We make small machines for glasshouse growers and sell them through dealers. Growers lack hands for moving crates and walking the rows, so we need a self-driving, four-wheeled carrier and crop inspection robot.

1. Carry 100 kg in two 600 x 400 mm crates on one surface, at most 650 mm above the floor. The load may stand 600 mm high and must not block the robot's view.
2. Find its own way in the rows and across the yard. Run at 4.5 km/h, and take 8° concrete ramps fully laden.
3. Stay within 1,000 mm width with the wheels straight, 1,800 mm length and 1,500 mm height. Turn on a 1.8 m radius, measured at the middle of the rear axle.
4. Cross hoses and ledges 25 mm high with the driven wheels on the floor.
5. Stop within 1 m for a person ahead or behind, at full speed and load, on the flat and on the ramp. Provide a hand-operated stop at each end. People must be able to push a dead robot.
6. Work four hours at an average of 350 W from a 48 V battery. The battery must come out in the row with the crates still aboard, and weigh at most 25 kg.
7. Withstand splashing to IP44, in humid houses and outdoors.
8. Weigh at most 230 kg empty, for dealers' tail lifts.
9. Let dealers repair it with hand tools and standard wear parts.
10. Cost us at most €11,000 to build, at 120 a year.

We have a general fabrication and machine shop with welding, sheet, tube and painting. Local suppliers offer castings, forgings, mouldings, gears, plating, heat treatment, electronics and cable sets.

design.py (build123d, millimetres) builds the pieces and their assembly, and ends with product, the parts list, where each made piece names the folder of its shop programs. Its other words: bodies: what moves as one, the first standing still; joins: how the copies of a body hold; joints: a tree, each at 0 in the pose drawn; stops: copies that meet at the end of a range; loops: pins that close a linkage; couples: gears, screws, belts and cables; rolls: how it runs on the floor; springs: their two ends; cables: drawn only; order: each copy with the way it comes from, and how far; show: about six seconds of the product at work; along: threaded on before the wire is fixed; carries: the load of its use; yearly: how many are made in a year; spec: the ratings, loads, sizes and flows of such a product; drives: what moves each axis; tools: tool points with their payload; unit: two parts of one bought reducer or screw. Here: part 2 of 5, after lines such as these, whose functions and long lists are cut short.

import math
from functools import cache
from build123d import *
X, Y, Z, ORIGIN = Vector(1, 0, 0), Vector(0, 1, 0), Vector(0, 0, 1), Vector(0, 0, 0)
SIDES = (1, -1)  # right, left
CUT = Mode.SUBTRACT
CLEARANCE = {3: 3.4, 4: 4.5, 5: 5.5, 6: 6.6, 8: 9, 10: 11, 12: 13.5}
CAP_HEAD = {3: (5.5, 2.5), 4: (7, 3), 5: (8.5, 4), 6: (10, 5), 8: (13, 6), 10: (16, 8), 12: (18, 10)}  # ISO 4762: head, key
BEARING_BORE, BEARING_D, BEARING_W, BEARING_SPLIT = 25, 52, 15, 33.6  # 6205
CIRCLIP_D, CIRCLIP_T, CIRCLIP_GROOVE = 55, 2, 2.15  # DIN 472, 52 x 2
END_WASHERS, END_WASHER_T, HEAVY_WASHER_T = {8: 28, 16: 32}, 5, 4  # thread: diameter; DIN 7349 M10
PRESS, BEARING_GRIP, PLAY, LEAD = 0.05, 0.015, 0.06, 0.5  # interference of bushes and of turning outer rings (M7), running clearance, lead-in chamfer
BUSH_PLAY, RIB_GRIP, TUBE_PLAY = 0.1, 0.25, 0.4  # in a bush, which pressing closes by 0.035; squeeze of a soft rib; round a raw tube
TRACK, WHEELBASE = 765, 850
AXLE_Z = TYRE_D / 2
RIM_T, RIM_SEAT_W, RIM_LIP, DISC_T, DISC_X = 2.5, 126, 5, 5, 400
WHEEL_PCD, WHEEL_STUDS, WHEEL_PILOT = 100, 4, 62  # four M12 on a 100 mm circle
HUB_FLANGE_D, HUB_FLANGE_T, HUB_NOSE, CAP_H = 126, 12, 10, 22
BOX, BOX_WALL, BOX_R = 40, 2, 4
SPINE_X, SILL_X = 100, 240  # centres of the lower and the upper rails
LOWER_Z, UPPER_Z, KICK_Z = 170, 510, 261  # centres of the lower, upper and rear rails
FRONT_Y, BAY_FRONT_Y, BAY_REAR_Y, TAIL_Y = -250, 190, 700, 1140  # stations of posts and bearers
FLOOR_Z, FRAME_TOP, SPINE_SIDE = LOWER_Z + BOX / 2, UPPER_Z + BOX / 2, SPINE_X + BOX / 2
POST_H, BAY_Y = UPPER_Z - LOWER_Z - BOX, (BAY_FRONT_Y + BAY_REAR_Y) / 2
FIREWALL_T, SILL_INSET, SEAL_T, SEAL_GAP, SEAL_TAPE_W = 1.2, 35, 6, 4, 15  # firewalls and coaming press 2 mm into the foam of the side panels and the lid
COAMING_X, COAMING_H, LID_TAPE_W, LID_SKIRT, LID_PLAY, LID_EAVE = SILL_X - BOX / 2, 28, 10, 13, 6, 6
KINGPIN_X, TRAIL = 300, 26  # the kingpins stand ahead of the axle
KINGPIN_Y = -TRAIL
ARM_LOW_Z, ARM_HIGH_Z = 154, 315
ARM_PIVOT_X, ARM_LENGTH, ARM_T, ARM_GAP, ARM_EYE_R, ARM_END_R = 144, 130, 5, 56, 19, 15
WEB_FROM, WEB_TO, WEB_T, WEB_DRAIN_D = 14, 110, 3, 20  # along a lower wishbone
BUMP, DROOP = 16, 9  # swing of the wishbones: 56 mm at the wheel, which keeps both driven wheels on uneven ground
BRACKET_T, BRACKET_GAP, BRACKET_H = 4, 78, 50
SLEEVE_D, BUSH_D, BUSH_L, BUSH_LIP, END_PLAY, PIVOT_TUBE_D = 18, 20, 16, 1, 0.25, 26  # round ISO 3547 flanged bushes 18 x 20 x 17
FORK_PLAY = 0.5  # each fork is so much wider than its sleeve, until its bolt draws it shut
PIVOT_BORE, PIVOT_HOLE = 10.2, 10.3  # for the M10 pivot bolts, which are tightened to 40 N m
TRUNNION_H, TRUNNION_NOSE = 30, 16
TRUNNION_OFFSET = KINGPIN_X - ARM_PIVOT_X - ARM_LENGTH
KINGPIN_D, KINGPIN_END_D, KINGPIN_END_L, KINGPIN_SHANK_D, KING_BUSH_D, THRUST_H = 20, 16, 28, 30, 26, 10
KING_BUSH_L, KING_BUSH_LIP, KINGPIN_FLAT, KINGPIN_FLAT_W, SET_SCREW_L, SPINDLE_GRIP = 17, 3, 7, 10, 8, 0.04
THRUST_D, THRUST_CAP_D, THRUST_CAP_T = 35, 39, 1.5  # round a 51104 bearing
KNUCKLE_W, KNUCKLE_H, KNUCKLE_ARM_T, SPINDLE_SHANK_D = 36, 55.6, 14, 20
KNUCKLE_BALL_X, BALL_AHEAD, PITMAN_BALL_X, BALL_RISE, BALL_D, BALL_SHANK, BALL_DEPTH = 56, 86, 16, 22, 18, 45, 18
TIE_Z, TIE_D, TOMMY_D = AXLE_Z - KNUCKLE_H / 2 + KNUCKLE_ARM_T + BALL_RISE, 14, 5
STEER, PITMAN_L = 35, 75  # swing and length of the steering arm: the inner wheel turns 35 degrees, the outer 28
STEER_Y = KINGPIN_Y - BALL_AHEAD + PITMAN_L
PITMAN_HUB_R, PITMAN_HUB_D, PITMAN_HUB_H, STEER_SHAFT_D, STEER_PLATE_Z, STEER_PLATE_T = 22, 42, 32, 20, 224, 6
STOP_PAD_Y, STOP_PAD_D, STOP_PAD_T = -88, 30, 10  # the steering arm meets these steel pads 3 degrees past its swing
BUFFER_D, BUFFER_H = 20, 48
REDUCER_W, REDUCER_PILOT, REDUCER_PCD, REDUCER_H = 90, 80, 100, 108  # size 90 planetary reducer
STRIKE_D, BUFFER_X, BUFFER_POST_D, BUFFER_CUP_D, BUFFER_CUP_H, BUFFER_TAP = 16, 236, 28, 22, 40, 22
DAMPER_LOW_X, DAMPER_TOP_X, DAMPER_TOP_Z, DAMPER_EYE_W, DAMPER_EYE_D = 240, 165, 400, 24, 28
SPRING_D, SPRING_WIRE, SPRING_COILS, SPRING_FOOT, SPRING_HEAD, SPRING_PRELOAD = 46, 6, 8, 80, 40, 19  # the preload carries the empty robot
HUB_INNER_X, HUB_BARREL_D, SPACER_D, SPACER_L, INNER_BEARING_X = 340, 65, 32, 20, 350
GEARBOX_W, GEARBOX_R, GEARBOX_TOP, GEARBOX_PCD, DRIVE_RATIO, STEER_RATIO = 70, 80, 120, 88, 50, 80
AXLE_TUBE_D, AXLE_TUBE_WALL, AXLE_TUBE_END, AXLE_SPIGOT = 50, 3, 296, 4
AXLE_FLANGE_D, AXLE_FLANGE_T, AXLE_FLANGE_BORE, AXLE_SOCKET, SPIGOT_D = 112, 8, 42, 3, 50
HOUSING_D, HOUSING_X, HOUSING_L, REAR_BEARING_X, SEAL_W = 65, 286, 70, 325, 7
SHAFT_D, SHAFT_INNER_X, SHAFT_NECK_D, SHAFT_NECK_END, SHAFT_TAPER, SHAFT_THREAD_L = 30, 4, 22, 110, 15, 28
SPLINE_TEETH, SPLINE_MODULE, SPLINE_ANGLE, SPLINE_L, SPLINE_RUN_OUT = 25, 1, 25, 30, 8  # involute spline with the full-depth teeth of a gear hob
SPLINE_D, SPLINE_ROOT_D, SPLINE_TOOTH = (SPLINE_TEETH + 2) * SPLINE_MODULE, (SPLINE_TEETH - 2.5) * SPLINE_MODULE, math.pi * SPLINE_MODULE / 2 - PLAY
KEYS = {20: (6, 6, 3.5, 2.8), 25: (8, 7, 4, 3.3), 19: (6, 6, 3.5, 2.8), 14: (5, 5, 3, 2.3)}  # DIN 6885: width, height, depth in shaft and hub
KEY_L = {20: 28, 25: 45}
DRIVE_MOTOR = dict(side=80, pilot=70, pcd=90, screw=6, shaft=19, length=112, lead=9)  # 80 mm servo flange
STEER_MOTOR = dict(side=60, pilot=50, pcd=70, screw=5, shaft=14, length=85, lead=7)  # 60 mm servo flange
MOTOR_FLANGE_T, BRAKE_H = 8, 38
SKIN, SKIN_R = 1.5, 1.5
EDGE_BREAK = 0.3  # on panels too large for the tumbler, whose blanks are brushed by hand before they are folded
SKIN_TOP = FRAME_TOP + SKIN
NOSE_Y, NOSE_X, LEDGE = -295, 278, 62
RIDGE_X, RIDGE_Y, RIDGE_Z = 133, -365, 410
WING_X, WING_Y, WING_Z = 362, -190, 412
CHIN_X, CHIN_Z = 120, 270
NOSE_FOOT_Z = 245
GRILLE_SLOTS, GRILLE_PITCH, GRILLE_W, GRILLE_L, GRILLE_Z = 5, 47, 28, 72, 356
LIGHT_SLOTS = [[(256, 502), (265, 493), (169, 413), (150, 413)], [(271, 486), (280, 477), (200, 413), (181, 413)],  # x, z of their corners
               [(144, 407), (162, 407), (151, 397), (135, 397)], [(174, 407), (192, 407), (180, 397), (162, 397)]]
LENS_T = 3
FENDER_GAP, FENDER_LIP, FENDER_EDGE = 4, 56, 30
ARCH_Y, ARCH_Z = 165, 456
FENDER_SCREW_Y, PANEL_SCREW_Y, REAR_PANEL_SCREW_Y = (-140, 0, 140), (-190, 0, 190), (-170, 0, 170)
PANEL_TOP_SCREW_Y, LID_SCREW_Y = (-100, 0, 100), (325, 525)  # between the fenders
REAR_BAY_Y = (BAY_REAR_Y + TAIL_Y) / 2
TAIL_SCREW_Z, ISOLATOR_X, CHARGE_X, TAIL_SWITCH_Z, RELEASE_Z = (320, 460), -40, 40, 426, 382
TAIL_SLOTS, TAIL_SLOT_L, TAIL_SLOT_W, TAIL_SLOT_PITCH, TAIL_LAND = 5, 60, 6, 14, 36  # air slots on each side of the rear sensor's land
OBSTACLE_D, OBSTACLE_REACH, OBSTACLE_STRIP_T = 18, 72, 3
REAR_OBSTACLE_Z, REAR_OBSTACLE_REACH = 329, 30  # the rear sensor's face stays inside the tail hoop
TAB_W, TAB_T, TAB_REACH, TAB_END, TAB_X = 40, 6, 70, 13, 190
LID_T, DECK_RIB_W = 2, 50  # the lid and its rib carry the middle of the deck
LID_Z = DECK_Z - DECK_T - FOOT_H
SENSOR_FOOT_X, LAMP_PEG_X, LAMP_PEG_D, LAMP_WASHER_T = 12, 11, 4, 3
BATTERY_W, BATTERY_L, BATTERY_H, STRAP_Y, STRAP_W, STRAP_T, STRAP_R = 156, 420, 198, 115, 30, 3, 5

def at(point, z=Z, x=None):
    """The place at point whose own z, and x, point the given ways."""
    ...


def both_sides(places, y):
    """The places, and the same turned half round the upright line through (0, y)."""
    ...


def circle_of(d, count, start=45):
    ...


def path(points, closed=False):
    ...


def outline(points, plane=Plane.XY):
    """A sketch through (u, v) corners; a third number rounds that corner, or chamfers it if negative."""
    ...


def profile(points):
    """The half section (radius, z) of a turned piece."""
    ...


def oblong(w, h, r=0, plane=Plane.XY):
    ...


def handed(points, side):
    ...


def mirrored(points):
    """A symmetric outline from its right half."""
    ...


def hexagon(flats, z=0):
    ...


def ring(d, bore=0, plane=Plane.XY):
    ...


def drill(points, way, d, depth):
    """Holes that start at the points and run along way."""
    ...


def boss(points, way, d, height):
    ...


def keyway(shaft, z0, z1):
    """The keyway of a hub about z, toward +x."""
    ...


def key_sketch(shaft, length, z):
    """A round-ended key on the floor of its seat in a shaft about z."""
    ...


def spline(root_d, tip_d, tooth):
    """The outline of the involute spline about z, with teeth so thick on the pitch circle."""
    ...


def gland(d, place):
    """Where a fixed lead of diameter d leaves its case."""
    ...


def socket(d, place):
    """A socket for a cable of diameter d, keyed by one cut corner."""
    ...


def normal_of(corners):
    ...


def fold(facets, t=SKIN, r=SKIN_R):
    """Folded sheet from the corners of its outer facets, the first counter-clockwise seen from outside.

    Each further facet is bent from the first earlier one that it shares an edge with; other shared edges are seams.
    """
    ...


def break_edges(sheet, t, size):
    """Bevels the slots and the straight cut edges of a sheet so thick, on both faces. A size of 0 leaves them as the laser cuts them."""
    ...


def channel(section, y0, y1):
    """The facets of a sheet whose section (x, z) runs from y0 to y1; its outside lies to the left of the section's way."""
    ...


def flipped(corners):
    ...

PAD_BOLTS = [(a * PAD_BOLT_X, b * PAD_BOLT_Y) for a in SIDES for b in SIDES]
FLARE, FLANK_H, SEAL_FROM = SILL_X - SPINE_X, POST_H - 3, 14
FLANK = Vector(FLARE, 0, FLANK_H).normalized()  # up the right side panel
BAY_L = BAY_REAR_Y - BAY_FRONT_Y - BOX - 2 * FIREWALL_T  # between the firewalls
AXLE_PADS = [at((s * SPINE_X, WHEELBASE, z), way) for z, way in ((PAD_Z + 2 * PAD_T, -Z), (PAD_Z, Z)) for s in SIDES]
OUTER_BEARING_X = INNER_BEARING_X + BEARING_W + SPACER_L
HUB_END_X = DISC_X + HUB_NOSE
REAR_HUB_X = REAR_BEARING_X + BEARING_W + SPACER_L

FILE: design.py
@cache
def make_front_hub():
    """A 6205 bearing is pressed from each end against the rib, which centres their spacer; it is packed with grease between a lip seal and the cap."""
    seat, guide = (BEARING_D - BEARING_GRIP) / 2, SPACER_D / 2 + 0.5
    inner, outer = INNER_BEARING_X + BEARING_W - DISC_X, OUTER_BEARING_X - DISC_X
    rib = [(seat, outer), (seat - 4, outer), (seat - 4, outer - 6), (guide, outer - 6), (guide, inner + 6), (seat - 4, inner + 6), (seat - 4, inner), (seat, inner)]
    with BuildPart() as hub:
        revolve(profile([(seat, HUB_INNER_X - DISC_X, -LEAD), (HUB_BARREL_D / 2, HUB_INNER_X - DISC_X, -1), (HUB_BARREL_D / 2, -HUB_FLANGE_T, 2),
                         (HUB_FLANGE_D / 2, -HUB_FLANGE_T, -1), (HUB_FLANGE_D / 2, 0, -1), (WHEEL_PILOT / 2, 0), (WHEEL_PILOT / 2, HUB_NOSE, -1),
                         (seat, HUB_NOSE, -LEAD), *rib]))
        drill(circle_of(WHEEL_PCD, WHEEL_STUDS), -Z, 12, HUB_FLANGE_T)  # M12
    return hub.part


@cache
def make_hub_cap():
    """Two soft ribs are squeezed in the hub's bore."""
    r = BEARING_D / 2
    ribs = [p for z in (-5, -2) for p in ((r - 0.3, z - 1.5), (r + RIB_GRIP, z), (r - 0.3, z + 1))]
    with BuildPart() as cap:
        revolve(profile([(r - 2.5, -6.5), *ribs, (r - 0.3, 0), (r + 2, 0), (r + 2, 2), (r, 2), (r, CAP_H, 6), (0, CAP_H), (0, CAP_H - 2), (r - 2.5, CAP_H - 2, 4)]))
    return cap.part


@cache
def make_rear_hub():
    """Keyed on the half shaft."""
    bore, back = BEARING_BORE / 2, REAR_HUB_X - DISC_X
    with BuildPart() as hub:
        revolve(profile([(bore, back, -LEAD), (bore + 12, back, -1), (bore + 12, -HUB_FLANGE_T, 2), (HUB_FLANGE_D / 2, -HUB_FLANGE_T, -1), (HUB_FLANGE_D / 2, 0, -1),
                         (WHEEL_PILOT / 2, 0), (WHEEL_PILOT / 2, HUB_NOSE, -1), (bore, HUB_NOSE, -LEAD)]))
        keyway(BEARING_BORE, back, HUB_NOSE)
        drill(circle_of(WHEEL_PCD, WHEEL_STUDS), -Z, 12, HUB_FLANGE_T)  # M12
    return hub.part


def bushing(bore, d, length):
    """A plain tube with broken edges."""
    revolve(profile([(bore / 2, 0, -0.3), (d / 2, 0, -LEAD), (d / 2, length, -LEAD), (bore / 2, length, -0.3)]))


@cache
def make_bearing_spacer():
    """Between the front bearings; at the rear the lip seal runs on it."""
    with BuildPart() as spacer:
        bushing(BEARING_BORE + 0.1, SPACER_D, SPACER_L)
    return spacer.part


def on_axle(x, y, way=1):
    """Places on the right and the left of the axle at y, with z outward and x up."""
    return both_sides([at((x, y, AXLE_Z), X * way, Z)], y)


AXLES = (0, WHEELBASE)
WHEELS = [place for y in AXLES for place in on_axle(TRACK / 2, y)]  # front right, front left, rear right, rear left
HUBS = [place for y in AXLES for place in on_axle(DISC_X, y)]
WHEEL_STUDS_AT = [hub * at((x, y, -HUB_FLANGE_T), -Z) for hub in HUBS for x, y in circle_of(WHEEL_PCD, WHEEL_STUDS)]
WHEEL_NUTS = [hub * Pos(x, y, DISC_T) for hub in HUBS for x, y in circle_of(WHEEL_PCD, WHEEL_STUDS)]
BEARINGS = [*on_axle(INNER_BEARING_X, 0), *on_axle(OUTER_BEARING_X, 0), *on_axle(REAR_BEARING_X, WHEELBASE)]
SPACERS = [*on_axle(INNER_BEARING_X + BEARING_W, 0), *on_axle(REAR_BEARING_X + BEARING_W, WHEELBASE)]
LIP_SEALS = [*on_axle(HUB_INNER_X + SEAL_W, 0, -1), *on_axle(HOUSING_X + HOUSING_L - SEAL_W, WHEELBASE)]
AXLE_WASHERS = [*on_axle(OUTER_BEARING_X + BEARING_W, 0), *on_axle(HUB_END_X, WHEELBASE), *on_axle(KINGPIN_X - KNUCKLE_W / 2, 0, -1)]
AXLE_NUTS = [washer * Pos(0, 0, END_WASHER_T) for washer in AXLE_WASHERS]


# ================================================================ front suspension
ARM_END_X = ARM_PIVOT_X + ARM_LENGTH
INNER_SLEEVE_L, OUTER_SLEEVE_L = BRACKET_GAP - FORK_PLAY, ARM_GAP - FORK_PLAY
PIVOT_TUBE_L, TRUNNION_W = (length - 2 * (BUSH_LIP + END_PLAY) for length in (INNER_SLEEVE_L, OUTER_SLEEVE_L))
KNUCKLE_Z = AXLE_Z - KNUCKLE_H / 2
KINGPIN_Z = ARM_LOW_Z + TRUNNION_H / 2
THRUST_Z = KNUCKLE_Z + KNUCKLE_H + KING_BUSH_LIP


@cache
def make_wishbone_plate():
    with BuildPart() as plate:
        with BuildSketch():
            Circle(ARM_EYE_R)
            with Locations((ARM_LENGTH, 0)):
                Circle(ARM_END_R)
            with Locations((ARM_LENGTH / 2, 0)):
                Rectangle(ARM_LENGTH, 2 * ARM_END_R)
        extrude(amount=ARM_T)
        drill([ORIGIN], Z, PIVOT_TUBE_D + 0.2, ARM_T)
        drill([(ARM_LENGTH, 0), (DAMPER_LOW_X - ARM_PIVOT_X, 0)], Z, PIVOT_HOLE, ARM_T)
    return plate.part


@cache
def make_wishbone_web():
    """Welded under both plates of a lower wishbone, it carries the wheel's fore-and-aft loads; the hole drains it."""
    with BuildPart() as web:
        extrude(oblong(WEB_TO - WEB_FROM, ARM_GAP + ARM_T, 3, Plane(((WEB_FROM + WEB_TO) / 2, 0, 0))), WEB_T)
        drill([(DAMPER_LOW_X - ARM_PIVOT_X - 4, 0)], Z, WEB_DRAIN_D, WEB_T)
    return web.part


@cache
def make_pivot_tube():
    with BuildPart() as tube:
        bushing(BUSH_D, PIVOT_TUBE_D, PIVOT_TUBE_L)
    return tube.part


def flanged_bush(bore, d, length, lip):
    edge = (d - bore) / 8
    revolve(profile([(bore / 2, -length, -edge), ((d + PRESS) / 2, -length, -LEAD), ((d + PRESS) / 2, 0), (d / 2 + 3, 0), (d / 2 + 3, lip), (bore / 2, lip, -edge)]))


@cache
def make_pivot_bush():
    """Runs dry, and is made for grit and water."""
    with BuildPart() as bush:
        flanged_bush(SLEEVE_D, BUSH_D, BUSH_L, BUSH_LIP)
    return bush.part


@cache
def make_kingpin_bush():
    with BuildPart() as bush:
        flanged_bush(KINGPIN_D, KING_BUSH_D, KING_BUSH_L, KING_BUSH_LIP)
    return bush.part


@cache
def make_inner_sleeve():
    """The pivot bolt clamps it in the bracket, and the bushes turn on it."""
    with BuildPart() as sleeve:
        bushing(PIVOT_BORE, SLEEVE_D - BUSH_PLAY, INNER_SLEEVE_L)
    return sleeve.part


@cache
def make_outer_sleeve():
    with BuildPart() as sleeve:
        bushing(PIVOT_BORE, SLEEVE_D - BUSH_PLAY, OUTER_SLEEVE_L)
    return sleeve.part


@cache
def make_damper_spacer():
    """Two meet in each eye of a damper."""
    pin, shoulder = (SLEEVE_D - PLAY) / 2, DAMPER_EYE_W / 2 + END_PLAY
    with BuildPart() as spacer:
        revolve(profile([(PIVOT_BORE / 2, 0), (pin, 0, -LEAD), (pin, shoulder), (pin + 2, shoulder), (pin + 2, OUTER_SLEEVE_L / 2, -1),
                         (PIVOT_BORE / 2, OUTER_SLEEVE_L / 2)]))
    return spacer.part


TRUNNION_OUTLINE = [(-TRUNNION_H / 2, -TRUNNION_H / 2, 12), (TRUNNION_OFFSET + TRUNNION_NOSE, -TRUNNION_H / 2, 2),
                    (TRUNNION_OFFSET + TRUNNION_NOSE, TRUNNION_H / 2, 2), (-TRUNNION_H / 2, TRUNNION_H / 2, 12)]


@cache
def make_trunnion():
    """Pivots in a wishbone about its z, and holds one end of the kingpin along its y; a set screw on the kingpin's flat lines it up with its twin."""
    with BuildPart() as block:
        extrude(outline(TRUNNION_OUTLINE), TRUNNION_W / 2, both=True)
        drill([(0, 0, TRUNNION_W / 2)], -Z, BUSH_D, TRUNNION_W)
        drill([(TRUNNION_OFFSET, TRUNNION_H / 2, 0)], -Y, KINGPIN_END_D, TRUNNION_H)
        drill([(TRUNNION_OFFSET + TRUNNION_NOSE, 0, 0)], -X, 6, TRUNNION_NOSE)  # M6
    return block.part


KINGPIN_L, KINGPIN_COLLAR, KINGPIN_TAP = ARM_HIGH_Z - ARM_LOW_Z - TRUNNION_H, THRUST_Z + THRUST_H + THRUST_CAP_T - KINGPIN_Z, 27
KINGPIN_FLATS = [(KINGPIN_FLAT, 0, z - KINGPIN_Z) for z in (ARM_LOW_Z, ARM_HIGH_Z)]


@cache
def make_kingpin():
    end, journal, shank = (KINGPIN_END_D - 0.04) / 2, (KINGPIN_D - BUSH_PLAY) / 2, KINGPIN_SHANK_D / 2
    run_out = KINGPIN_COLLAR - THRUST_CAP_T
    with BuildPart() as pin:
        revolve(profile([(0, -KINGPIN_END_L), (end, -KINGPIN_END_L, -1), (end, 0), (journal, 0, -0.3), (journal, run_out), (journal + 0.15, run_out + 0.3),
                         (journal + 0.15, KINGPIN_COLLAR, 1), (shank, KINGPIN_COLLAR, -LEAD), (shank, KINGPIN_L, -1), (end, KINGPIN_L),
                         (end, KINGPIN_L + KINGPIN_END_L, -1), (0, KINGPIN_L + KINGPIN_END_L)]))
        drill([(0, 0, -KINGPIN_END_L)], Z, 10, KINGPIN_TAP)  # M10
        drill([(0, 0, KINGPIN_L + KINGPIN_END_L)], -Z, 10, KINGPIN_TAP)
        extrude([oblong(KINGPIN_END_D, KINGPIN_FLAT_W, plane=Plane(flat, Y, X)) for flat in KINGPIN_FLATS], KINGPIN_END_D / 2, mode=CUT)
    return pin.part


@cache
def make_thrust_cap():
    """Keeps dust and spray off the thrust bearing, and bridges the radius at the kingpin's collar."""
    bore, skirt = KINGPIN_D / 2 + 1.5, THRUST_D / 2 + 0.2
    with BuildPart() as cap:
        revolve(profile([(bore, 0), (skirt, 0), (skirt, -THRUST_H, -0.3), (THRUST_CAP_D / 2, -THRUST_H), (THRUST_CAP_D / 2, THRUST_CAP_T, -LEAD), (bore, THRUST_CAP_T)]))
    return cap.part


KNUCKLE_BOSS = [(-KNUCKLE_W / 2, -KNUCKLE_W / 2, 8), (KNUCKLE_W / 2, -KNUCKLE_W / 2, 8), (KNUCKLE_W / 2, TRAIL + KNUCKLE_W / 2, 3),
                (-KNUCKLE_W / 2, TRAIL + KNUCKLE_W / 2, 3)]
KNUCKLE_FOOT = [(-KNUCKLE_W / 2, -KNUCKLE_W / 2 - 6, 15), (KNUCKLE_BALL_X - 6, -BALL_AHEAD - 21, 12), (KNUCKLE_BALL_X + 18, -BALL_AHEAD - 3, 12),
                (KNUCKLE_W / 2, -KNUCKLE_W / 2 - 4, 15), *KNUCKLE_BOSS[2:]]


def knuckle(side):
    """About the kingpin: the spindle passes behind it, and the steering arm points ahead and outward."""
    extrude(outline(handed(KNUCKLE_BOSS, side)), KNUCKLE_H)
    extrude(outline(handed(KNUCKLE_FOOT, side)), KNUCKLE_ARM_T)
    drill([ORIGIN], Z, KING_BUSH_D - 2, KNUCKLE_H)  # narrower between the bushes, yet wide enough to push them out
    for z, way in ((0, Z), (KNUCKLE_H, -Z)):
        drill([(0, 0, z)], way, KING_BUSH_D, KING_BUSH_L + 1)
    drill([(side * KNUCKLE_BALL_X, -BALL_AHEAD)], Z, 10, KNUCKLE_ARM_T)
    drill([(-KNUCKLE_W / 2, TRAIL, KNUCKLE_H / 2)], X, SPINDLE_SHANK_D, KNUCKLE_W)
    drill([(0, -KNUCKLE_W / 2, KNUCKLE_H / 2)], Y, 6, KNUCKLE_W / 2)  # M6: grease enters between the bushes


@cache
def make_right_knuckle():
    with BuildPart() as part:
        knuckle(1)
    return part.part


@cache
def make_left_knuckle():
    with BuildPart() as part:
        knuckle(-1)
    return part.part


SPINDLE_X, THREAD_RELIEF, RELIEF_D, TIE_RELIEF_D = KINGPIN_X + KNUCKLE_W / 2, 3, 13, 9.4
SPINDLE_SEAT_END = OUTER_BEARING_X + BEARING_W - 1 - SPINDLE_X


def threaded_end(z, way):
    """Relief and M16 thread beyond the shoulder at z, out to the axis."""
    tip = z + way * SHAFT_THREAD_L
    return [(RELIEF_D / 2, z), (RELIEF_D / 2, z + way * THREAD_RELIEF), (8, z + way * THREAD_RELIEF), (8, tip, -1.3), (0, tip)]


@cache
def make_spindle():
    """Pressed into the knuckle, so that it can't turn under its nuts; the hub's lip seal runs on the ground collar."""
    shank, seat, collar = (SPINDLE_SHANK_D + SPINDLE_GRIP) / 2, BEARING_BORE / 2, INNER_BEARING_X - SPINDLE_X
    with BuildPart() as spindle:
        revolve(profile([*threaded_end(1 - KNUCKLE_W, -1)[::-1], (shank, 1 - KNUCKLE_W, -LEAD), (shank, 0), (SPACER_D / 2, 0, -LEAD), (SPACER_D / 2, collar, -LEAD),
                         (seat, collar), (seat, SPINDLE_SEAT_END, -1), *threaded_end(SPINDLE_SEAT_END, 1)]))
    return spindle.part


def damper_length(swing):
    """Eye to eye, with the wishbone raised by swing."""
    arm, a = DAMPER_LOW_X - ARM_PIVOT_X, math.radians(swing)
    return math.hypot(ARM_PIVOT_X + arm * math.cos(a) - DAMPER_TOP_X, DAMPER_TOP_Z - ARM_LOW_Z - arm * math.sin(a))


DAMPER_L, PISTON_Z, PISTON_H = damper_length(0), 150, 10
SPRING_L = DAMPER_L - SPRING_FOOT - SPRING_HEAD


def damper_eye():
    extrude(ring(DAMPER_EYE_D, SLEEVE_D, Plane.XZ), DAMPER_EYE_W / 2, both=True)


@cache
def make_damper_body():
    """The piston meets the end of its cylinder at full droop, and keeps some stroke in hand at full bump."""
    top, bottom = PISTON_Z + PISTON_H - damper_length(BUMP) + 10, PISTON_Z - damper_length(-DROOP)
    with BuildPart() as body:
        revolve(profile([(0, -11), (8, -11), (14, -22), (14, 8 - SPRING_HEAD), (SPRING_D / 2 + 1, 8 - SPRING_HEAD, -2), (SPRING_D / 2 + 1, -SPRING_HEAD),
                         (14, -SPRING_HEAD),
                         (14, bottom - 14, -1), (5.05, bottom - 14), (5.05, bottom), (11, bottom), (11, top), (0, top)]))
        damper_eye()
    return body.part


@cache
def make_damper_rod():
    with BuildPart() as rod:
        revolve(profile([(0, 11), (8, 11), (8, SPRING_FOOT - 12), (SPRING_D / 2 + 1, SPRING_FOOT - 4), (SPRING_D / 2 + 1, SPRING_FOOT), (5, SPRING_FOOT),
                         (5, PISTON_Z),
                         (10.95, PISTON_Z), (10.95, PISTON_Z + PISTON_H), (0, PISTON_Z + PISTON_H)]))
        damper_eye()
    return rod.part


@cache
def make_damper_spring():
    """Ground at both ends; fitted SPRING_PRELOAD shorter than it is free."""
    r = (SPRING_D - SPRING_WIRE) / 2
    with BuildPart() as spring:
        coil = Edge.make_helix((SPRING_L - 2) / SPRING_COILS, SPRING_L - 2, r, (0, 0, 1))
        sweep(ring(SPRING_WIRE, plane=Plane(coil @ 0, z_dir=coil % 0)), coil, is_frenet=True)
        extrude(ring(2 * SPRING_D), SPRING_L, mode=Mode.INTERSECT)
    return spring.part


BUFFER_POST_Z = round(ARM_HIGH_Z + (DAMPER_LOW_X - ARM_PIVOT_X) * math.sin(math.radians(BUMP)) + STRIKE_D / 2, 1)


@cache
def make_strike_bar():
    """Welded between the plates of an upper wishbone: it squeezes the rubber buffer, and meets the rim of its cup at full bump."""
    with BuildPart() as bar:
        extrude(ring(STRIKE_D), ARM_GAP / 2, both=True)
    return bar.part


@cache
def make_buffer_post():
    """Welded under an upper rail; the buffer is screwed into the M8 thread in the floor of its cup."""
    h = UPPER_Z - BOX / 2 - BUFFER_POST_Z
    with BuildPart() as post:
        revolve(profile([(0, 0), (BUFFER_POST_D / 2, 0, -1), (BUFFER_POST_D / 2, h, -1), (BUFFER_CUP_D / 2, h, -LEAD), (BUFFER_CUP_D / 2, h - BUFFER_CUP_H),
                         (0, h - BUFFER_CUP_H)]))
        drill([(0, 0, h - BUFFER_CUP_H)], -Z, 8, BUFFER_TAP)
    return post.part


def front_corners(places):
    """Places about the right kingpin's plane, then their twins on the left."""
    return both_sides([Pos(0, KINGPIN_Y) * place for place in places], KINGPIN_Y)


ARM_ZS = (ARM_LOW_Z, ARM_HIGH_Z)  # lists of wishbone parts run: right lower, right upper, left lower, left upper
DAMPER_LOW, DAMPER_TOP = Vector(DAMPER_LOW_X, 0, ARM_LOW_Z), Vector(DAMPER_TOP_X, 0, DAMPER_TOP_Z)
DAMPER_WAY = (DAMPER_TOP - DAMPER_LOW).normalized()
DAMPER_EYES = [at(eye, DAMPER_WAY, Y.cross(DAMPER_WAY)) for eye in (DAMPER_LOW, DAMPER_TOP)]
WISHBONE_PLATES = front_corners([at((ARM_PIVOT_X, s * ARM_GAP / 2, z), Y * s) for z in ARM_ZS for s in SIDES])
PIVOT_TUBES = front_corners([at((ARM_PIVOT_X, -PIVOT_TUBE_L / 2, z), Y) for z in ARM_ZS])
ARM_BUSHES = front_corners([at((ARM_PIVOT_X, s * PIVOT_TUBE_L / 2, z), Y * s) for z in ARM_ZS for s in SIDES])
TRUNNION_BUSHES = front_corners([at((ARM_END_X, s * TRUNNION_W / 2, z), Y * s) for z in ARM_ZS for s in SIDES])
INNER_SLEEVES = front_corners([at((ARM_PIVOT_X, -INNER_SLEEVE_L / 2, z), Y) for z in ARM_ZS])
OUTER_SLEEVES = front_corners([at((ARM_END_X, -OUTER_SLEEVE_L / 2, z), Y) for z in ARM_ZS])
TRUNNIONS = front_corners([at((ARM_END_X, 0, z), Y) for z in ARM_ZS])
SET_SCREWS = front_corners([at((KINGPIN_X + KINGPIN_FLAT + SET_SCREW_L, 0, z), X) for z in ARM_ZS])
BUFFER_POSTS = front_corners([at((BUFFER_X, 0, UPPER_Z - BOX / 2), -Z)])
BUMP_BUFFERS = front_corners([Pos(BUFFER_X, 0, BUFFER_POST_Z + BUFFER_CUP_H)])
KINGPINS = front_corners([Pos(KINGPIN_X, 0, KINGPIN_Z)])
KINGPIN_BUSHES = front_corners([at((KINGPIN_X, 0, KNUCKLE_Z), -Z), at((KINGPIN_X, 0, KNUCKLE_Z + KNUCKLE_H))])
KINGPIN_WASHERS = front_corners([at((KINGPIN_X, 0, z + way * TRUNNION_H / 2), Z * way) for z, way in zip(ARM_ZS, (-1, 1))])
DAMPER_SPACERS = front_corners([at(eye, Y * s) for eye in (DAMPER_LOW, DAMPER_TOP) for s in SIDES])
# bolts go in from the front: x, z and half the width that they clamp
INNER_PIVOTS = [(s * ARM_PIVOT_X, z, BRACKET_GAP / 2 + BRACKET_T) for s in SIDES for z in ARM_ZS]
OUTER_PIVOTS = [(s * ARM_END_X, z, ARM_GAP / 2 + ARM_T) for s in SIDES for z in ARM_ZS]
DAMPER_PIVOTS = [(s * eye.X, eye.Z, ARM_GAP / 2 + t) for s in SIDES for eye, t in ((DAMPER_LOW, ARM_T), (DAMPER_TOP, BRACKET_T))]


def pivot_ends(pivots, way):
    return [at((x, KINGPIN_Y + way * half, z), Y * way) for x, z, half in pivots]


# ================================================================ motors
def motor_socket(side, length, lead, **_):
    return lead, at((side / 2, 0, length - 22), X)


BRAKE_SOCKET, ENCODER_SOCKET = (4, at((36, 0, 24), X)), (6, at((25, 0, 10), X))
BRAKE_SHEATH = (5, at((0, 55, 4), -Z))


def motor_stator(side, pilot, pcd, screw, shaft, length, lead):
    """The flange lies on z = 0, and the shaft points down."""
    corner = pcd / math.sqrt(8) - CAP_HEAD[screw][0] / 2 - 1.5
    extrude(oblong(side, side, 3), MOTOR_FLANGE_T)
    extrude(outline([p for a, b in ((1, 1), (-1, 1), (-1, -1), (1, -1))
                     for p in [(a * side / 2, b * corner, 1.5), (a * corner, b * corner, 5), (a * corner, b * side / 2, 1.5)][::a * b]]), length)
    boss([ORIGIN], -Z, pilot, 3)
    drill(circle_of(pcd, 4), Z, CLEARANCE[screw], MOTOR_FLANGE_T)
    drill([(0, 0, -3)], Z, shaft + PLAY, length + 3)
    drill([(0, 0, 14)], Z, 0.56 * side + 1, length - 28)
    socket(*motor_socket(side, length, lead))


def motor_rotor(side, shaft, length, **_):
    revolve(profile([(0, -32), (shaft / 2, -32, -LEAD), (shaft / 2, 14.2), (0.28 * side, 14.2), (0.28 * side, length - 14.2), (shaft / 2, length - 14.2),
                     (shaft / 2, length - 1), (0, length - 1)]))
    extrude(key_sketch(shaft, 20, -20), KEYS[shaft][1], dir=X)


@cache
def make_drive_stator():
    with BuildPart() as stator:
        motor_stator(**DRIVE_MOTOR)
    return stator.part


@cache
def make_drive_rotor():
    with BuildPart() as rotor:
        motor_rotor(**DRIVE_MOTOR)
    return rotor.part


@cache
def make_steering_stator():
    with BuildPart() as stator:
        motor_stator(**STEER_MOTOR)
    return stator.part


@cache
def make_steering_rotor():
    with BuildPart() as rotor:
        motor_rotor(**STEER_MOTOR)
    return rotor.part


@cache
def make_drive_brake():
    """Springs close it. The release cable's sheath ends in the lower lug, and its wire pulls the lever above."""
    with BuildPart() as brake:
        revolve(profile([(10, 0), (37, 0), (37, 9), (35, 9), (35, 13), (37, 13), (37, BRAKE_H, -2), (10, BRAKE_H)]))
        socket(*BRAKE_SOCKET)
        extrude([oblong(14, 4, 1, Plane((0, 33, z), X, Y)) for z in (6, 30)], 30)
        boss([BRAKE_SHEATH[1].position], Z, 2, 30)
        gland(*BRAKE_SHEATH)
    return brake.part


@cache
def make_encoder():
    with BuildPart() as encoder:
        revolve(profile([(0, 0), (26, 0), (26, 22, 4), (0, 22)]))
        socket(*ENCODER_SOCKET)
    return encoder.part


def motor_seat(z, pilot, pcd, screw, **_):
    """The recess and tapped holes for a servo flange on the face at z."""
    drill([(0, 0, z)], -Z, pilot + 0.05, 4)
    drill([(0, 0, z - 19.9)], -Z, 38 + PLAY, 6.2)  # the input's bearing
    drill([(x, y, z) for x, y in circle_of(pcd, 4)], -Z, screw, 14)


def motor_coupling(shaft, low, pinion):
    """A reducer's input, from the motor's flange at z = 0 down to its pinion."""
    revolve(profile([(0, low), (pinion / 2, low), (pinion / 2, -40), (16, -40), (16, -26), (19, -26), (19, -20), (16, -20), (16, -5), (shaft / 2, -5, -LEAD),
                     (shaft / 2, -34), (0, -34)]))
    keyway(shaft, -34, -5)


# ================================================================ steering
STEER_Z = STEER_PLATE_Z + STEER_PLATE_T
PITMAN_Z = TIE_Z - BALL_RISE - KNUCKLE_ARM_T
PITMAN_OUTLINE = mirrored([(PITMAN_BALL_X + 12, -PITMAN_L - 12, 12), (PITMAN_HUB_R, 0), (PITMAN_HUB_R, PITMAN_HUB_R, PITMAN_HUB_R)])


@cache
def make_reducer_case():
    with BuildPart() as case:
        extrude(oblong(REDUCER_W, REDUCER_W, 4), 10)
        revolve(profile([(0, -3), (REDUCER_PILOT / 2, -3, -LEAD), (REDUCER_PILOT / 2, 0), (43, 0), (43, REDUCER_H, -1), (0, REDUCER_H)]))
        drill(circle_of(REDUCER_PCD, 4), Z, CLEARANCE[6], 10)
        revolve(profile([(0, -3), (15 + PLAY / 2, -3), (15 + PLAY / 2, 24), (34, 24), (34, 68), (16 + PLAY / 2, 68), (16 + PLAY / 2, REDUCER_H),
                         (0, REDUCER_H)]), mode=CUT)
        motor_seat(REDUCER_H, **STEER_MOTOR)
    return case.part


@cache
def make_reducer_output():
    low, shoulder = PITMAN_Z + 1 - STEER_Z, PITMAN_Z + PITMAN_HUB_H - STEER_Z
    with BuildPart() as output:
        revolve(profile([(0, low), (STEER_SHAFT_D / 2 - 0.01, low, -LEAD), (STEER_SHAFT_D / 2 - 0.01, shoulder), (15, shoulder), (15, 24.2), (33, 24.2),
                         (33, 67.8), (7, 67.8), (7, 40), (0, 40)]))
        extrude(key_sketch(STEER_SHAFT_D, KEY_L[STEER_SHAFT_D], (low + shoulder) / 2), KEYS[STEER_SHAFT_D][1], dir=X)
        drill([(0, 0, low)], Z, 8, 20)  # M8
    return output.part


@cache
def make_reducer_input():
    with BuildPart() as pinion:
        motor_coupling(STEER_MOTOR["shaft"], 42 - REDUCER_H, 12)
    return pinion.part


@cache
def make_steering_arm():
    with BuildPart() as arm:
        extrude(outline(PITMAN_OUTLINE), KNUCKLE_ARM_T)
        boss([ORIGIN], Z, PITMAN_HUB_D, PITMAN_HUB_H)
        drill([ORIGIN], Z, STEER_SHAFT_D, PITMAN_HUB_H)
        keyway(STEER_SHAFT_D, 0, PITMAN_HUB_H)
        drill([(s * PITMAN_BALL_X, -PITMAN_L) for s in SIDES], Z, 10, KNUCKLE_ARM_T)
    return arm.part


@cache
def make_buffer():
    with BuildPart() as buffer:
        revolve(profile([(0, -BUFFER_H), (BUFFER_D / 2, -BUFFER_H, 2), (BUFFER_D / 2, 0), (4, 0), (4, 18, -0.6), (0, 18)]))
    return buffer.part


@cache
def make_stop_pad():
    """Welded to the inner face of a lower rail: it stops the steering arm before the tie rods meet a tower or a knuckle."""
    with BuildPart() as pad:
        extrude(ring(STOP_PAD_D), STOP_PAD_T)
    return pad.part


@cache
def make_ball_stud():
    """The ball lies at the origin; the M10 stud points up."""
    with BuildPart() as stud:
        Sphere(BALL_D / 2)
        boss([ORIGIN], Z, 9, BALL_RISE)
        extrude(hexagon(16, BALL_RISE), -6)
        revolve(profile([(0, BALL_RISE), (5, BALL_RISE), (5, BALL_RISE + 28, -0.8), (0, BALL_RISE + 28)]))
    return stud.part


@cache
def make_ball_socket():
    """Its shank, tapped M12, points along x."""
    with BuildPart() as housing:
        revolve(profile([(0, -13), (14, -13, 6), (14, 9.5, -2), (10.5, 9.5), (7, 5), (0, 5)]))
        boss([(11, 0, 0)], X, 17, BALL_SHANK - 11)
        Sphere(BALL_D / 2 + 0.05, mode=CUT)
        drill([(BALL_SHANK, 0, 0)], -X, 12, BALL_DEPTH + 8)
    return housing.part


TIE_ROD_L, TIE_THREAD_L = KINGPIN_X + KNUCKLE_BALL_X - PITMAN_BALL_X - 2 * (BALL_SHANK - BALL_DEPTH), 34


@cache
def make_tie_rod():
    """Right-hand thread at +z and left-hand at -z: a pin in the cross hole turns it to set the toe, with half the load on the deck."""
    half, neck = TIE_ROD_L / 2, TIE_ROD_L / 2 - TIE_THREAD_L
    end = [(neck, TIE_D / 2, -LEAD), (neck, TIE_RELIEF_D / 2), (neck + THREAD_RELIEF, TIE_RELIEF_D / 2), (neck + THREAD_RELIEF, 6), (half, 6, -1.1), (half, 0)]
    with BuildPart() as rod:
        revolve(profile([(p[1], p[0], *p[2:]) for p in mirrored(end)]))
        drill([(-TIE_D / 2, 0, 0)], X, TOMMY_D, TIE_D)
    return rod.part

STEER_AT = Pos(0, STEER_Y, STEER_Z)
STEER_MOTOR_AT = STEER_AT * Pos(0, 0, REDUCER_H) * Rot(0, 0, 90)
STEER_ENCODER_AT = STEER_MOTOR_AT * Pos(0, 0, STEER_MOTOR["length"])
BALL_Y = KINGPIN_Y - BALL_AHEAD
# right inner, right outer, left inner, left outer; all studs point down
BALLS = [at((s * x, BALL_Y, TIE_Z), -Z, X * s * way) for s in SIDES for x, way in ((PITMAN_BALL_X, 1), (KINGPIN_X + KNUCKLE_BALL_X, -1))]
TIE_RODS = [at((s * (KINGPIN_X + KNUCKLE_BALL_X + PITMAN_BALL_X) / 2, BALL_Y, TIE_Z), X * s) for s in SIDES]
LOCKNUTS = [ball * at((BALL_SHANK, 0, 0), X) for ball in BALLS]


# ================================================================ rear axle
GEARBOX_BOLTS = circle_of(GEARBOX_PCD, 4, 0)


@cache
def make_gearbox_case():
    half = GEARBOX_W / 2
    with BuildPart() as case:
        extrude(ring(2 * GEARBOX_R, plane=Plane.YZ), half, both=True)
        chamfer(case.edges().filter_by(GeomType.CIRCLE), 6)
        extrude(oblong(GEARBOX_W - 14, 76, 10), GEARBOX_TOP)
        extrude(oblong(84, 84, 6, Plane.XY.offset(GEARBOX_TOP)), -18)
        boss([(0, 0, -20)], Y, 16, GEARBOX_R + 4)  # drain plug
        boss([(0, 54, 40)], Z, 10, 36)  # breather
        drill([(-19, 0, 0)], X, 2 * GEARBOX_R - 16, 38)
        drill([(-half, 0, 0)], X, 36 + PLAY, GEARBOX_W)
        drill([(0, 0, GEARBOX_TOP)], -Z, 32 + PLAY, GEARBOX_TOP - 40)
        motor_seat(GEARBOX_TOP, **DRIVE_MOTOR)
        for s in SIDES:
            drill([(s * 22.9, 0, 0)], X * s, 42 + PLAY, 4.2)  # the output's bearing
            drill([(s * half, 0, 0)], X * -s, SPIGOT_D, AXLE_SPIGOT + 0.5)
            drill([(s * half, y, z) for y, z in GEARBOX_BOLTS], X * -s, 8, 14)  # M8
    return case.part


@cache
def make_gearbox_output():
    """One side of the limited-slip differential, whose plates aren't drawn"""
    with BuildPart() as gear:
        revolve(profile([(0, 1), (30, 1), (30, 11), (68, 11), (68, 18.8), (18, 18.8), (18, 23), (21, 23), (21, 27), (18, 27), (18, 30), (0, 30)]))
        extrude(Face(spline(SPLINE_ROOT_D + SPLINE_MODULE / 2, SPLINE_D + SPLINE_MODULE / 2, SPLINE_TOOTH + PLAY)), 30, dir=Z, mode=CUT)
    return gear.part


@cache
def make_gearbox_input():
    with BuildPart() as pinion:
        motor_coupling(DRIVE_MOTOR["shaft"], 42 - GEARBOX_TOP, 20)
    return pinion.part


AXLE_TUBE_X = GEARBOX_W / 2 + AXLE_FLANGE_T - AXLE_SOCKET


@cache
def make_axle_tube():
    with BuildPart() as tube:
        extrude(ring(AXLE_TUBE_D, AXLE_TUBE_D - 2 * AXLE_TUBE_WALL), AXLE_TUBE_END - AXLE_TUBE_X)
    return tube.part


def axle_flange_section(spare=0):
    """With so much to spare on the face and the spigot."""
    bore, spigot, socket, r = AXLE_FLANGE_BORE / 2, (SPIGOT_D - PLAY) / 2 + spare, (AXLE_TUBE_D + TUBE_PLAY) / 2, AXLE_FLANGE_D / 2
    return profile([(bore, -AXLE_SPIGOT), (spigot, -AXLE_SPIGOT), (spigot, -spare), (r, -spare), (r, AXLE_FLANGE_T, -1), (socket, AXLE_FLANGE_T, -LEAD),
                    (socket, AXLE_FLANGE_T - AXLE_SOCKET), (bore, AXLE_FLANGE_T - AXLE_SOCKET)])


@cache
def make_axle_flange():
    """Its face, spigot and holes are cut after welding, in one fixture with the bearing's seat and the pad, so that the half shaft runs in line."""
    with BuildPart() as flange:
        revolve(axle_flange_section())
        drill(GEARBOX_BOLTS, Z, CLEARANCE[8], AXLE_FLANGE_T)
    return flange.part


def bearing_housing_section(spare=0):
    """With so much to spare in the seat."""
    seat, shoulder, socket, r = BEARING_D / 2 - spare, BEARING_D / 2 - 4, AXLE_TUBE_END - HOUSING_X, HOUSING_D / 2 - 1
    groove, tube = REAR_BEARING_X + BEARING_W - HOUSING_X, (AXLE_TUBE_D + TUBE_PLAY) / 2
    return profile([(tube, 0, -LEAD), (r, 0, -2), (r, HOUSING_L, -1), (seat, HOUSING_L, -LEAD - spare), (seat, groove + CIRCLIP_GROOVE),
                    (CIRCLIP_D / 2, groove + CIRCLIP_GROOVE), (CIRCLIP_D / 2, groove), (seat, groove), (seat, groove - BEARING_W), (shoulder, groove - BEARING_W),
                    (shoulder, socket), (tube, socket)])


@cache
def make_bearing_housing():
    """Welded over the axle tube's end, and then bored; holds a 6205 bearing, its circlip and a 32 x 52 x 7 lip seal."""
    with BuildPart() as housing:
        revolve(bearing_housing_section())
    return housing.part


@cache
def make_lip_seal():
    """As it is before fitting: its rim is squeezed in the housing, and its lip on the spacer or the spindle."""
    lip, rim = SPACER_D / 2 - RIB_GRIP, BEARING_D / 2 + RIB_GRIP / 2
    with BuildPart() as seal:
        revolve(profile([(lip, 1), (lip + 2, 1), (lip + 3, 5), (rim - 2, 5), (rim - 2, 0), (rim, 0), (rim, SEAL_W), (lip + 1.5, SEAL_W), (lip, 2)]))
    return seal.part


SHAFT_SEAT, SHAFT_HUB, SHAFT_END = (x - SHAFT_INNER_X for x in (REAR_BEARING_X, REAR_BEARING_X + BEARING_W + 1, HUB_END_X - 1))
SHAFT_KEY_Z = (REAR_HUB_X + HUB_END_X - 2) / 2 - SHAFT_INNER_X


def half_shaft_section():
    neck, seat, hub = SHAFT_NECK_D / 2, BEARING_BORE / 2, (BEARING_BORE - 0.04) / 2
    return profile([(0, 0), (SPLINE_D / 2, 0, -1.5), (SPLINE_D / 2, SPLINE_L), (neck, SPLINE_L + SPLINE_RUN_OUT, 3), (neck, SHAFT_NECK_END, 10),
                    (SHAFT_D / 2, SHAFT_NECK_END + SHAFT_TAPER), (SHAFT_D / 2, SHAFT_SEAT, -0.3), (seat, SHAFT_SEAT), (seat, SHAFT_HUB), (hub, SHAFT_HUB + 1),
                    (hub, SHAFT_END, -1), *threaded_end(SHAFT_END, 1)])


@cache
def make_half_shaft():
    """Splined into the differential, with a neck for the hob to run out in; the hub is keyed, and clamped by the nut."""
    with BuildPart() as shaft:
        revolve(half_shaft_section())
        extrude(Face(Wire.make_circle(SHAFT_D / 2), [spline(SPLINE_ROOT_D, SPLINE_D + 0.2, SPLINE_TOOTH)]), SPLINE_L + SPLINE_RUN_OUT, dir=Z, mode=CUT)
        extrude(key_sketch(BEARING_BORE, KEY_L[BEARING_BORE], SHAFT_KEY_Z), KEYS[BEARING_BORE][1], dir=X, mode=CUT)
    return shaft.part


GEARBOX_AT = Pos(0, WHEELBASE, AXLE_Z)
DRIVE_MOTOR_AT = GEARBOX_AT * Pos(0, 0, GEARBOX_TOP)
BRAKE_AT = DRIVE_MOTOR_AT * Pos(0, 0, DRIVE_MOTOR["length"])
DRIVE_ENCODER_AT = BRAKE_AT * Pos(0, 0, BRAKE_H)
HALF_SHAFTS = on_axle(SHAFT_INNER_X, WHEELBASE)
FLANGE_SCREWS = [flange * Pos(x, y) for flange in on_axle(GEARBOX_W / 2 + AXLE_FLANGE_T, WHEELBASE) for x, y in GEARBOX_BOLTS]
PAD_BOLTS_AT = [pad * at((x, y, 0), -Z) for pad in AXLE_PADS[2:] for x, y in PAD_BOLTS]
PAD_NUTS = [pad * at((x, y, 0), -Z) for pad in AXLE_PADS[:2] for x, y in PAD_BOLTS]


# ================================================================ black body
NOSE_AT = Vector(0, NOSE_Y, SKIN_TOP)
NOSE_TOP, NOSE_RIDGE, NOSE_WING = (Vector(p) - NOSE_AT for p in ((NOSE_X, NOSE_Y, SKIN_TOP), (RIDGE_X, RIDGE_Y, RIDGE_Z), (WING_X, WING_Y, WING_Z)))
CHEEK_NORMAL = normal_of([NOSE_TOP, NOSE_RIDGE, NOSE_WING])
NOSE_CABLE_X, NOSE_CABLE_Y = 70, 18


def on_cheek(x, z):
    """The point of the right cheek that lies at x and z, seen from the front."""
    z -= NOSE_AT.Z
    return Vector(x, NOSE_TOP.Y - (CHEEK_NORMAL.X * (x - NOSE_TOP.X) + CHEEK_NORMAL.Z * (z - NOSE_TOP.Z)) / CHEEK_NORMAL.Y, z)


def across(a, b):
    """The facet between two corners on the right and their twins on the left."""
    return [tuple(a), tuple(b), *flipped([b, a])]


@cache
def make_nose(bevel=EDGE_BREAK):
    """Brow, grille and cheeks from one sheet."""
    # the two seams beside the grille are welded and ground, but drawn open as they leave the brake
    chin = on_cheek(CHIN_X, CHIN_Z)
    step = Vector(CHIN_X, FRONT_Y - BOX / 2 - SKIN - NOSE_Y, chin.Z)
    cheek, grille = [NOSE_TOP, NOSE_RIDGE, chin, NOSE_WING], across(chin, NOSE_RIDGE)
    with BuildPart() as nose:
        fold([across(NOSE_RIDGE, NOSE_TOP), grille, cheek, flipped(cheek), across(NOSE_TOP, (NOSE_X - LEDGE, LEDGE, 0)),
              across(chin, step), across(step, (CHIN_X, step.Y, NOSE_FOOT_Z - 14 - NOSE_AT.Z))])
        up = (Vector(0, NOSE_RIDGE.Y, NOSE_RIDGE.Z) - Vector(0, chin.Y, chin.Z)).normalized()
        middle = Vector(0, chin.Y, chin.Z) + up * ((GRILLE_Z - CHIN_Z) / up.Z)
        extrude([oblong(GRILLE_W, GRILLE_L, 4, Plane(middle + X * GRILLE_PITCH * (k - GRILLE_SLOTS // 2), X, X.cross(up))) for k in range(GRILLE_SLOTS)],
                -SKIN, mode=CUT)
        lights = [Face(path([(on_cheek(*corner), 1) for corner in corners], True)) for corners in LIGHT_SLOTS]
        extrude([*lights, *(light.mirror(Plane.YZ) for light in lights)], 2 * SKIN, both=True, mode=CUT)
        drill([(s * x, FRONT_Y - NOSE_Y, 0) for s in SIDES for x in (SENSOR_FOOT_X, TAB_X)], -Z, CLEARANCE[8], SKIN)
        drill([(s * SPINE_X, step.Y, NOSE_FOOT_Z - NOSE_AT.Z) for s in SIDES], Y, CLEARANCE[6], SKIN)
        # cable ways, open to the rear so that the nose comes off past the harness
        extrude([oblong(48, 2 * (LEDGE - NOSE_CABLE_Y + 10), 6, Plane((s * NOSE_CABLE_X, LEDGE, 0))) for s in SIDES], -SKIN, mode=CUT)
        break_edges(nose, SKIN, bevel)
    return nose.part


LENS_L, LENS_W, LED_T = 180, 44, 4
CHEEK_SOCKET = (3, at((0, 0, -LED_T / 2), -Z))


@cache
def make_cheek_lens():
    """Opal pane behind a cheek's four slots."""
    with BuildPart() as lens:
        extrude(outline([(-LENS_L / 2, -LENS_W / 2 + 20, 3), (-LENS_L / 2 + 30, -LENS_W / 2, 3), (LENS_L / 2, -LENS_W / 2, 3), (LENS_L / 2, LENS_W / 2, 3),
                         (-LENS_L / 2, LENS_W / 2, 3)]), LENS_T / 2, both=True)
    return lens.part


@cache
def make_cheek_lamp():
    with BuildPart() as lamp:
        extrude(oblong(LENS_L - 50, LENS_W - 14, 3), LED_T / 2, both=True)
        socket(*CHEEK_SOCKET)
    return lamp.part


def behind_cheeks(depth):
    """Places on the right and the left, with z outward: the left one is turned over."""
    crease = (NOSE_TOP - NOSE_RIDGE).normalized()
    inward = crease.cross(CHEEK_NORMAL)
    middle = NOSE_AT + NOSE_RIDGE + crease * (LENS_L / 2 - 2) + inward * (LENS_W / 2 + 5) - CHEEK_NORMAL * depth
    hand = lambda v, s: Vector(s * v.X, v.Y, v.Z)
    return [at(hand(middle, s), hand(CHEEK_NORMAL, s) * s, hand(crease, s)) for s in SIDES]


CHEEK_LAMPS = [place * Rot(90 - 90 * s, 0, 0) for place, s in zip(behind_cheeks(SKIN + LENS_T + LED_T / 2), SIDES)]


@cache
def make_fender(bevel=EDGE_BREAK):
    """One piece for all four wheels; its origin lies on the upper edge, over the axle."""
    end = lambda x, z, s: (x - NOSE_X, s * (on_cheek(x, z).Y + NOSE_Y + FENDER_GAP), z - SKIN_TOP)
    slope = lambda y, z: ((WING_X - NOSE_X) * (SKIN_TOP - z) / (SKIN_TOP - WING_Z), y, z - SKIN_TOP)
    top, tip = [end(NOSE_X, SKIN_TOP, s) for s in SIDES], [end(WING_X, WING_Z, s) for s in SIDES]
    arch = [slope(-ARCH_Y, WING_Z), slope(30 - ARCH_Y, ARCH_Z), slope(ARCH_Y - 30, ARCH_Z), slope(ARCH_Y, WING_Z)]
    wide = FENDER_SCREW_Y[-1] + 16
    half_lip = [(-FENDER_EDGE, top[1][1] - FENDER_EDGE), (-FENDER_EDGE, wide + FENDER_LIP - FENDER_EDGE), (-FENDER_LIP, wide)]
    lip = [*((x, y, 0) for x, y in half_lip), *((x, -y, 0) for x, y in half_lip[::-1])]
    with BuildPart() as fender:
        fold([[top[1], top[0], tip[0], *arch, tip[1]], [*top, *lip],
              *([top[k], tip[k], end(WING_X - 32, WING_Z - 16, s), end(NOSE_X + 17, WING_Z + 58, s)] for k, s in enumerate(SIDES))])
        drill([(SILL_X - NOSE_X, y, 0) for y in FENDER_SCREW_Y], -Z, CLEARANCE[8], SKIN)
        break_edges(fender, SKIN, bevel)
    return fender.part


@cache
def make_side_panel(bevel=EDGE_BREAK):
    """Slopes inward from the upper rail to the lower one, and drops away under the fenders to free the battery; its origin lies on the lower rail's side."""
    half, rise = (BAY_REAR_Y - BAY_FRONT_Y + BOX) / 2 - 1, UPPER_Z - LOWER_Z
    with BuildPart() as panel:
        fold(channel([(FLARE + SKIN, rise + BOX / 2 - 2), (FLARE + SKIN, BOX / 2 + FLANK_H), (SKIN, BOX / 2), (SKIN, 2 - BOX / 2)], -half, half))
        drill([(x, y, z) for x, z, row in ((0, 0, PANEL_SCREW_Y), (FLARE, rise, PANEL_TOP_SCREW_Y)) for y in row], X, CLEARANCE[8], SKIN)
        break_edges(panel, SKIN, bevel)
    return panel.part


@cache
def make_bay_seal():
    """Foam tape inside a side panel, before it is squeezed."""
    with BuildPart() as tape:
        extrude(oblong((FLANK_H - SEAL_FROM - 4) / FLANK.Z, SEAL_TAPE_W), SEAL_T)
    return tape.part


@cache
def make_rear_side_panel(bevel=EDGE_BREAK):
    """Its lower lip lies on the rear rail."""
    half, rise = (TAIL_Y - BAY_REAR_Y - BOX) / 2 - 1, UPPER_Z - KICK_Z - BOX / 2
    with BuildPart() as panel:
        fold(channel([(FLARE + BOX / 2 + SKIN, rise + BOX / 2 - 2), (FLARE + BOX / 2 + SKIN, rise - BOX / 2 - 3), (BOX / 2 + 3, 0), (4 - BOX / 2, 0)], -half, half))
        drill([(0, y, 0) for y in REAR_PANEL_SCREW_Y], Z, CLEARANCE[8], SKIN)
        drill([(FLARE + BOX / 2, y, rise) for y in REAR_PANEL_SCREW_Y], X, CLEARANCE[8], SKIN)
        break_edges(panel, SKIN, bevel)
    return panel.part


@cache
def make_bay_lid(bevel=EDGE_BREAK):
    """Its skirt hangs over the coaming all round. Two feet between the fenders set the squeeze of its foam, and shed water past the side panels."""
    x, y, eave = COAMING_X + LID_PLAY + LID_T, BAY_L / 2 + FIREWALL_T + LID_PLAY + LID_T, SILL_X + BOX / 2 + LID_EAVE
    foot, first, last = FRAME_TOP + LID_T - LID_Z, LID_SCREW_Y[0] - 40 - BAY_Y, LID_SCREW_Y[1] + 40 - BAY_Y
    side = [(x, -y, 0), (x, y, 0), (x, y, -LID_SKIRT), (x, last + 6, -LID_SKIRT), (x, last, foot), (x, first, foot), (x, first - 6, -LID_SKIRT), (x, -y, -LID_SKIRT)]
    sole = [(x, last, foot), (x, first, foot), (eave, first, foot), (eave, last, foot)]
    with BuildPart() as lid:
        fold([across((x, -y, 0), (x, y, 0)), *(across((x, s * y, 0), (x, s * y, -LID_SKIRT)) for s in SIDES), side, flipped(side), sole, flipped(sole)], LID_T, LID_T)
        drill([(s * SILL_X, station - BAY_Y, foot) for s in SIDES for station in LID_SCREW_Y], -Z, CLEARANCE[8], LID_T)
        break_edges(lid, LID_T, bevel)
    return lid.part


@cache
def make_lid_seal():
    """A closed frame of foam tape under the lid, before it is squeezed."""
    w, length = 2 * COAMING_X - FIREWALL_T, BAY_L + FIREWALL_T
    with BuildPart() as tape:
        extrude(oblong(w + LID_TAPE_W, length + LID_TAPE_W), -SEAL_T)
        extrude(oblong(w - LID_TAPE_W, length - LID_TAPE_W), -SEAL_T, mode=CUT)
    return tape.part


ISOLATOR_THREAD, CHARGE_THREAD, STOP_HOLE = 32, 30, 22.3
PANEL_PLAY = 0.5  # round a threaded neck in a powder-coated panel


@cache
def make_tail_panel(bevel=EDGE_BREAK):
    """Carries the isolator, the charge socket, the brake release and the rear obstacle sensor, and lets the cooling air in."""
    low, sill, top = 2 - BOX / 2, UPPER_Z - BOX / 2 - KICK_Z, FRAME_TOP - KICK_Z
    edge = [(SPINE_SIDE + 2, 0, low), (SPINE_SIDE + 2, 0, BOX / 2), (SILL_X + BOX / 2 + 1, 0, sill - 3), (SILL_X + BOX / 2 + 1, 0, top)]
    wing = [edge[1], edge[2], (edge[2][0], -BOX - 1, edge[2][2]), (edge[1][0], -BOX - 1, edge[1][2])]
    slots = [(s * (TAIL_LAND + TAIL_SLOT_L) / 2, 0, REAR_OBSTACLE_Z - KICK_Z + TAIL_SLOT_PITCH * (k - (TAIL_SLOTS - 1) / 2)) for s in SIDES for k in range(TAIL_SLOTS)]
    with BuildPart() as panel:
        fold([[*flipped(edge), *edge[::-1]], wing, flipped(wing)])
        drill([(s * SPINE_X, 0, z - KICK_Z) for s in SIDES for z in TAIL_SCREW_Z], -Y, CLEARANCE[6], SKIN)
        drill([(ISOLATOR_X, 0, TAIL_SWITCH_Z - KICK_Z)], -Y, ISOLATOR_THREAD + PANEL_PLAY, SKIN)
        drill([(CHARGE_X, 0, TAIL_SWITCH_Z - KICK_Z)], -Y, CHARGE_THREAD + PANEL_PLAY, SKIN)
        drill([(0, 0, RELEASE_Z - KICK_Z)], -Y, STOP_HOLE, SKIN)
        drill([(0, 0, REAR_OBSTACLE_Z - KICK_Z)], -Y, OBSTACLE_D + PANEL_PLAY, SKIN)
        extrude([oblong(TAIL_SLOT_L, TAIL_SLOT_W, TAIL_SLOT_W / 2, Plane(spot, X, Y)) for spot in slots], -SKIN, mode=CUT)
        break_edges(panel, SKIN, bevel)
    return panel.part


FENDERS = [place for y in AXLES for place in both_sides([Pos(NOSE_X, y, SKIN_TOP)], y)]
SIDE_PANELS = both_sides([Pos(SPINE_SIDE, BAY_Y, LOWER_Z)], BAY_Y)
INWARD = FLANK.cross(Y)
SEAL_MIDDLE = Vector(SKIN, 0, BOX / 2) + INWARD * SKIN + FLANK * ((FLANK_H + SEAL_FROM - 6) / 2 / FLANK.Z)
BAY_SEALS = [panel * at(SEAL_MIDDLE + Y * s * (BAY_REAR_Y - BAY_FRONT_Y - BOX - FIREWALL_T) / 2, INWARD, FLANK) for panel in SIDE_PANELS for s in SIDES]
REAR_SIDE_PANELS = both_sides([Pos(SPINE_X, REAR_BAY_Y, KICK_Z + BOX / 2)], REAR_BAY_Y)
TAIL_FACE_Y = TAIL_Y + BOX / 2 + SKIN
# seats of the panels' rivet nuts, on the frame's faces
FENDER_SEATS = [fender * Pos(SILL_X - NOSE_X, y, -SKIN) for fender in FENDERS for y in FENDER_SCREW_Y]
LID_SEATS = [Pos(s * SILL_X, y, FRAME_TOP) for s in SIDES for y in LID_SCREW_Y]
SIDE_SEATS = [at((s * x, BAY_Y + y, z), X * s) for s in SIDES
              for x, z, row in ((SPINE_SIDE, LOWER_Z, PANEL_SCREW_Y), (SILL_X + BOX / 2, UPPER_Z, PANEL_TOP_SCREW_Y)) for y in row]
REAR_SIDE_SEATS = [at((s * (SILL_X + BOX / 2), REAR_BAY_Y + y, UPPER_Z), X * s) for s in SIDES for y in REAR_PANEL_SCREW_Y]
LIP_SEATS = [panel * Pos(0, y) for panel in REAR_SIDE_PANELS for y in REAR_PANEL_SCREW_Y]
TAIL_SEATS = [at((s * SPINE_X, TAIL_FACE_Y - SKIN, z), Y) for s in SIDES for z in TAIL_SCREW_Z]
NOSE_SEATS = [*(Pos(s * TAB_X, FRONT_Y, FRAME_TOP) for s in SIDES), *(at((s * SPINE_X, FRONT_Y - BOX / 2, NOSE_FOOT_Z), -Y) for s in SIDES)]
SENSOR_SEATS = [Pos(s * SENSOR_FOOT_X, FRONT_Y, FRAME_TOP) for s in SIDES]
STRAP_SEATS = [Pos(s * SPINE_X, BAY_Y + way * STRAP_Y, FLOOR_Z) for way in SIDES for s in SIDES]
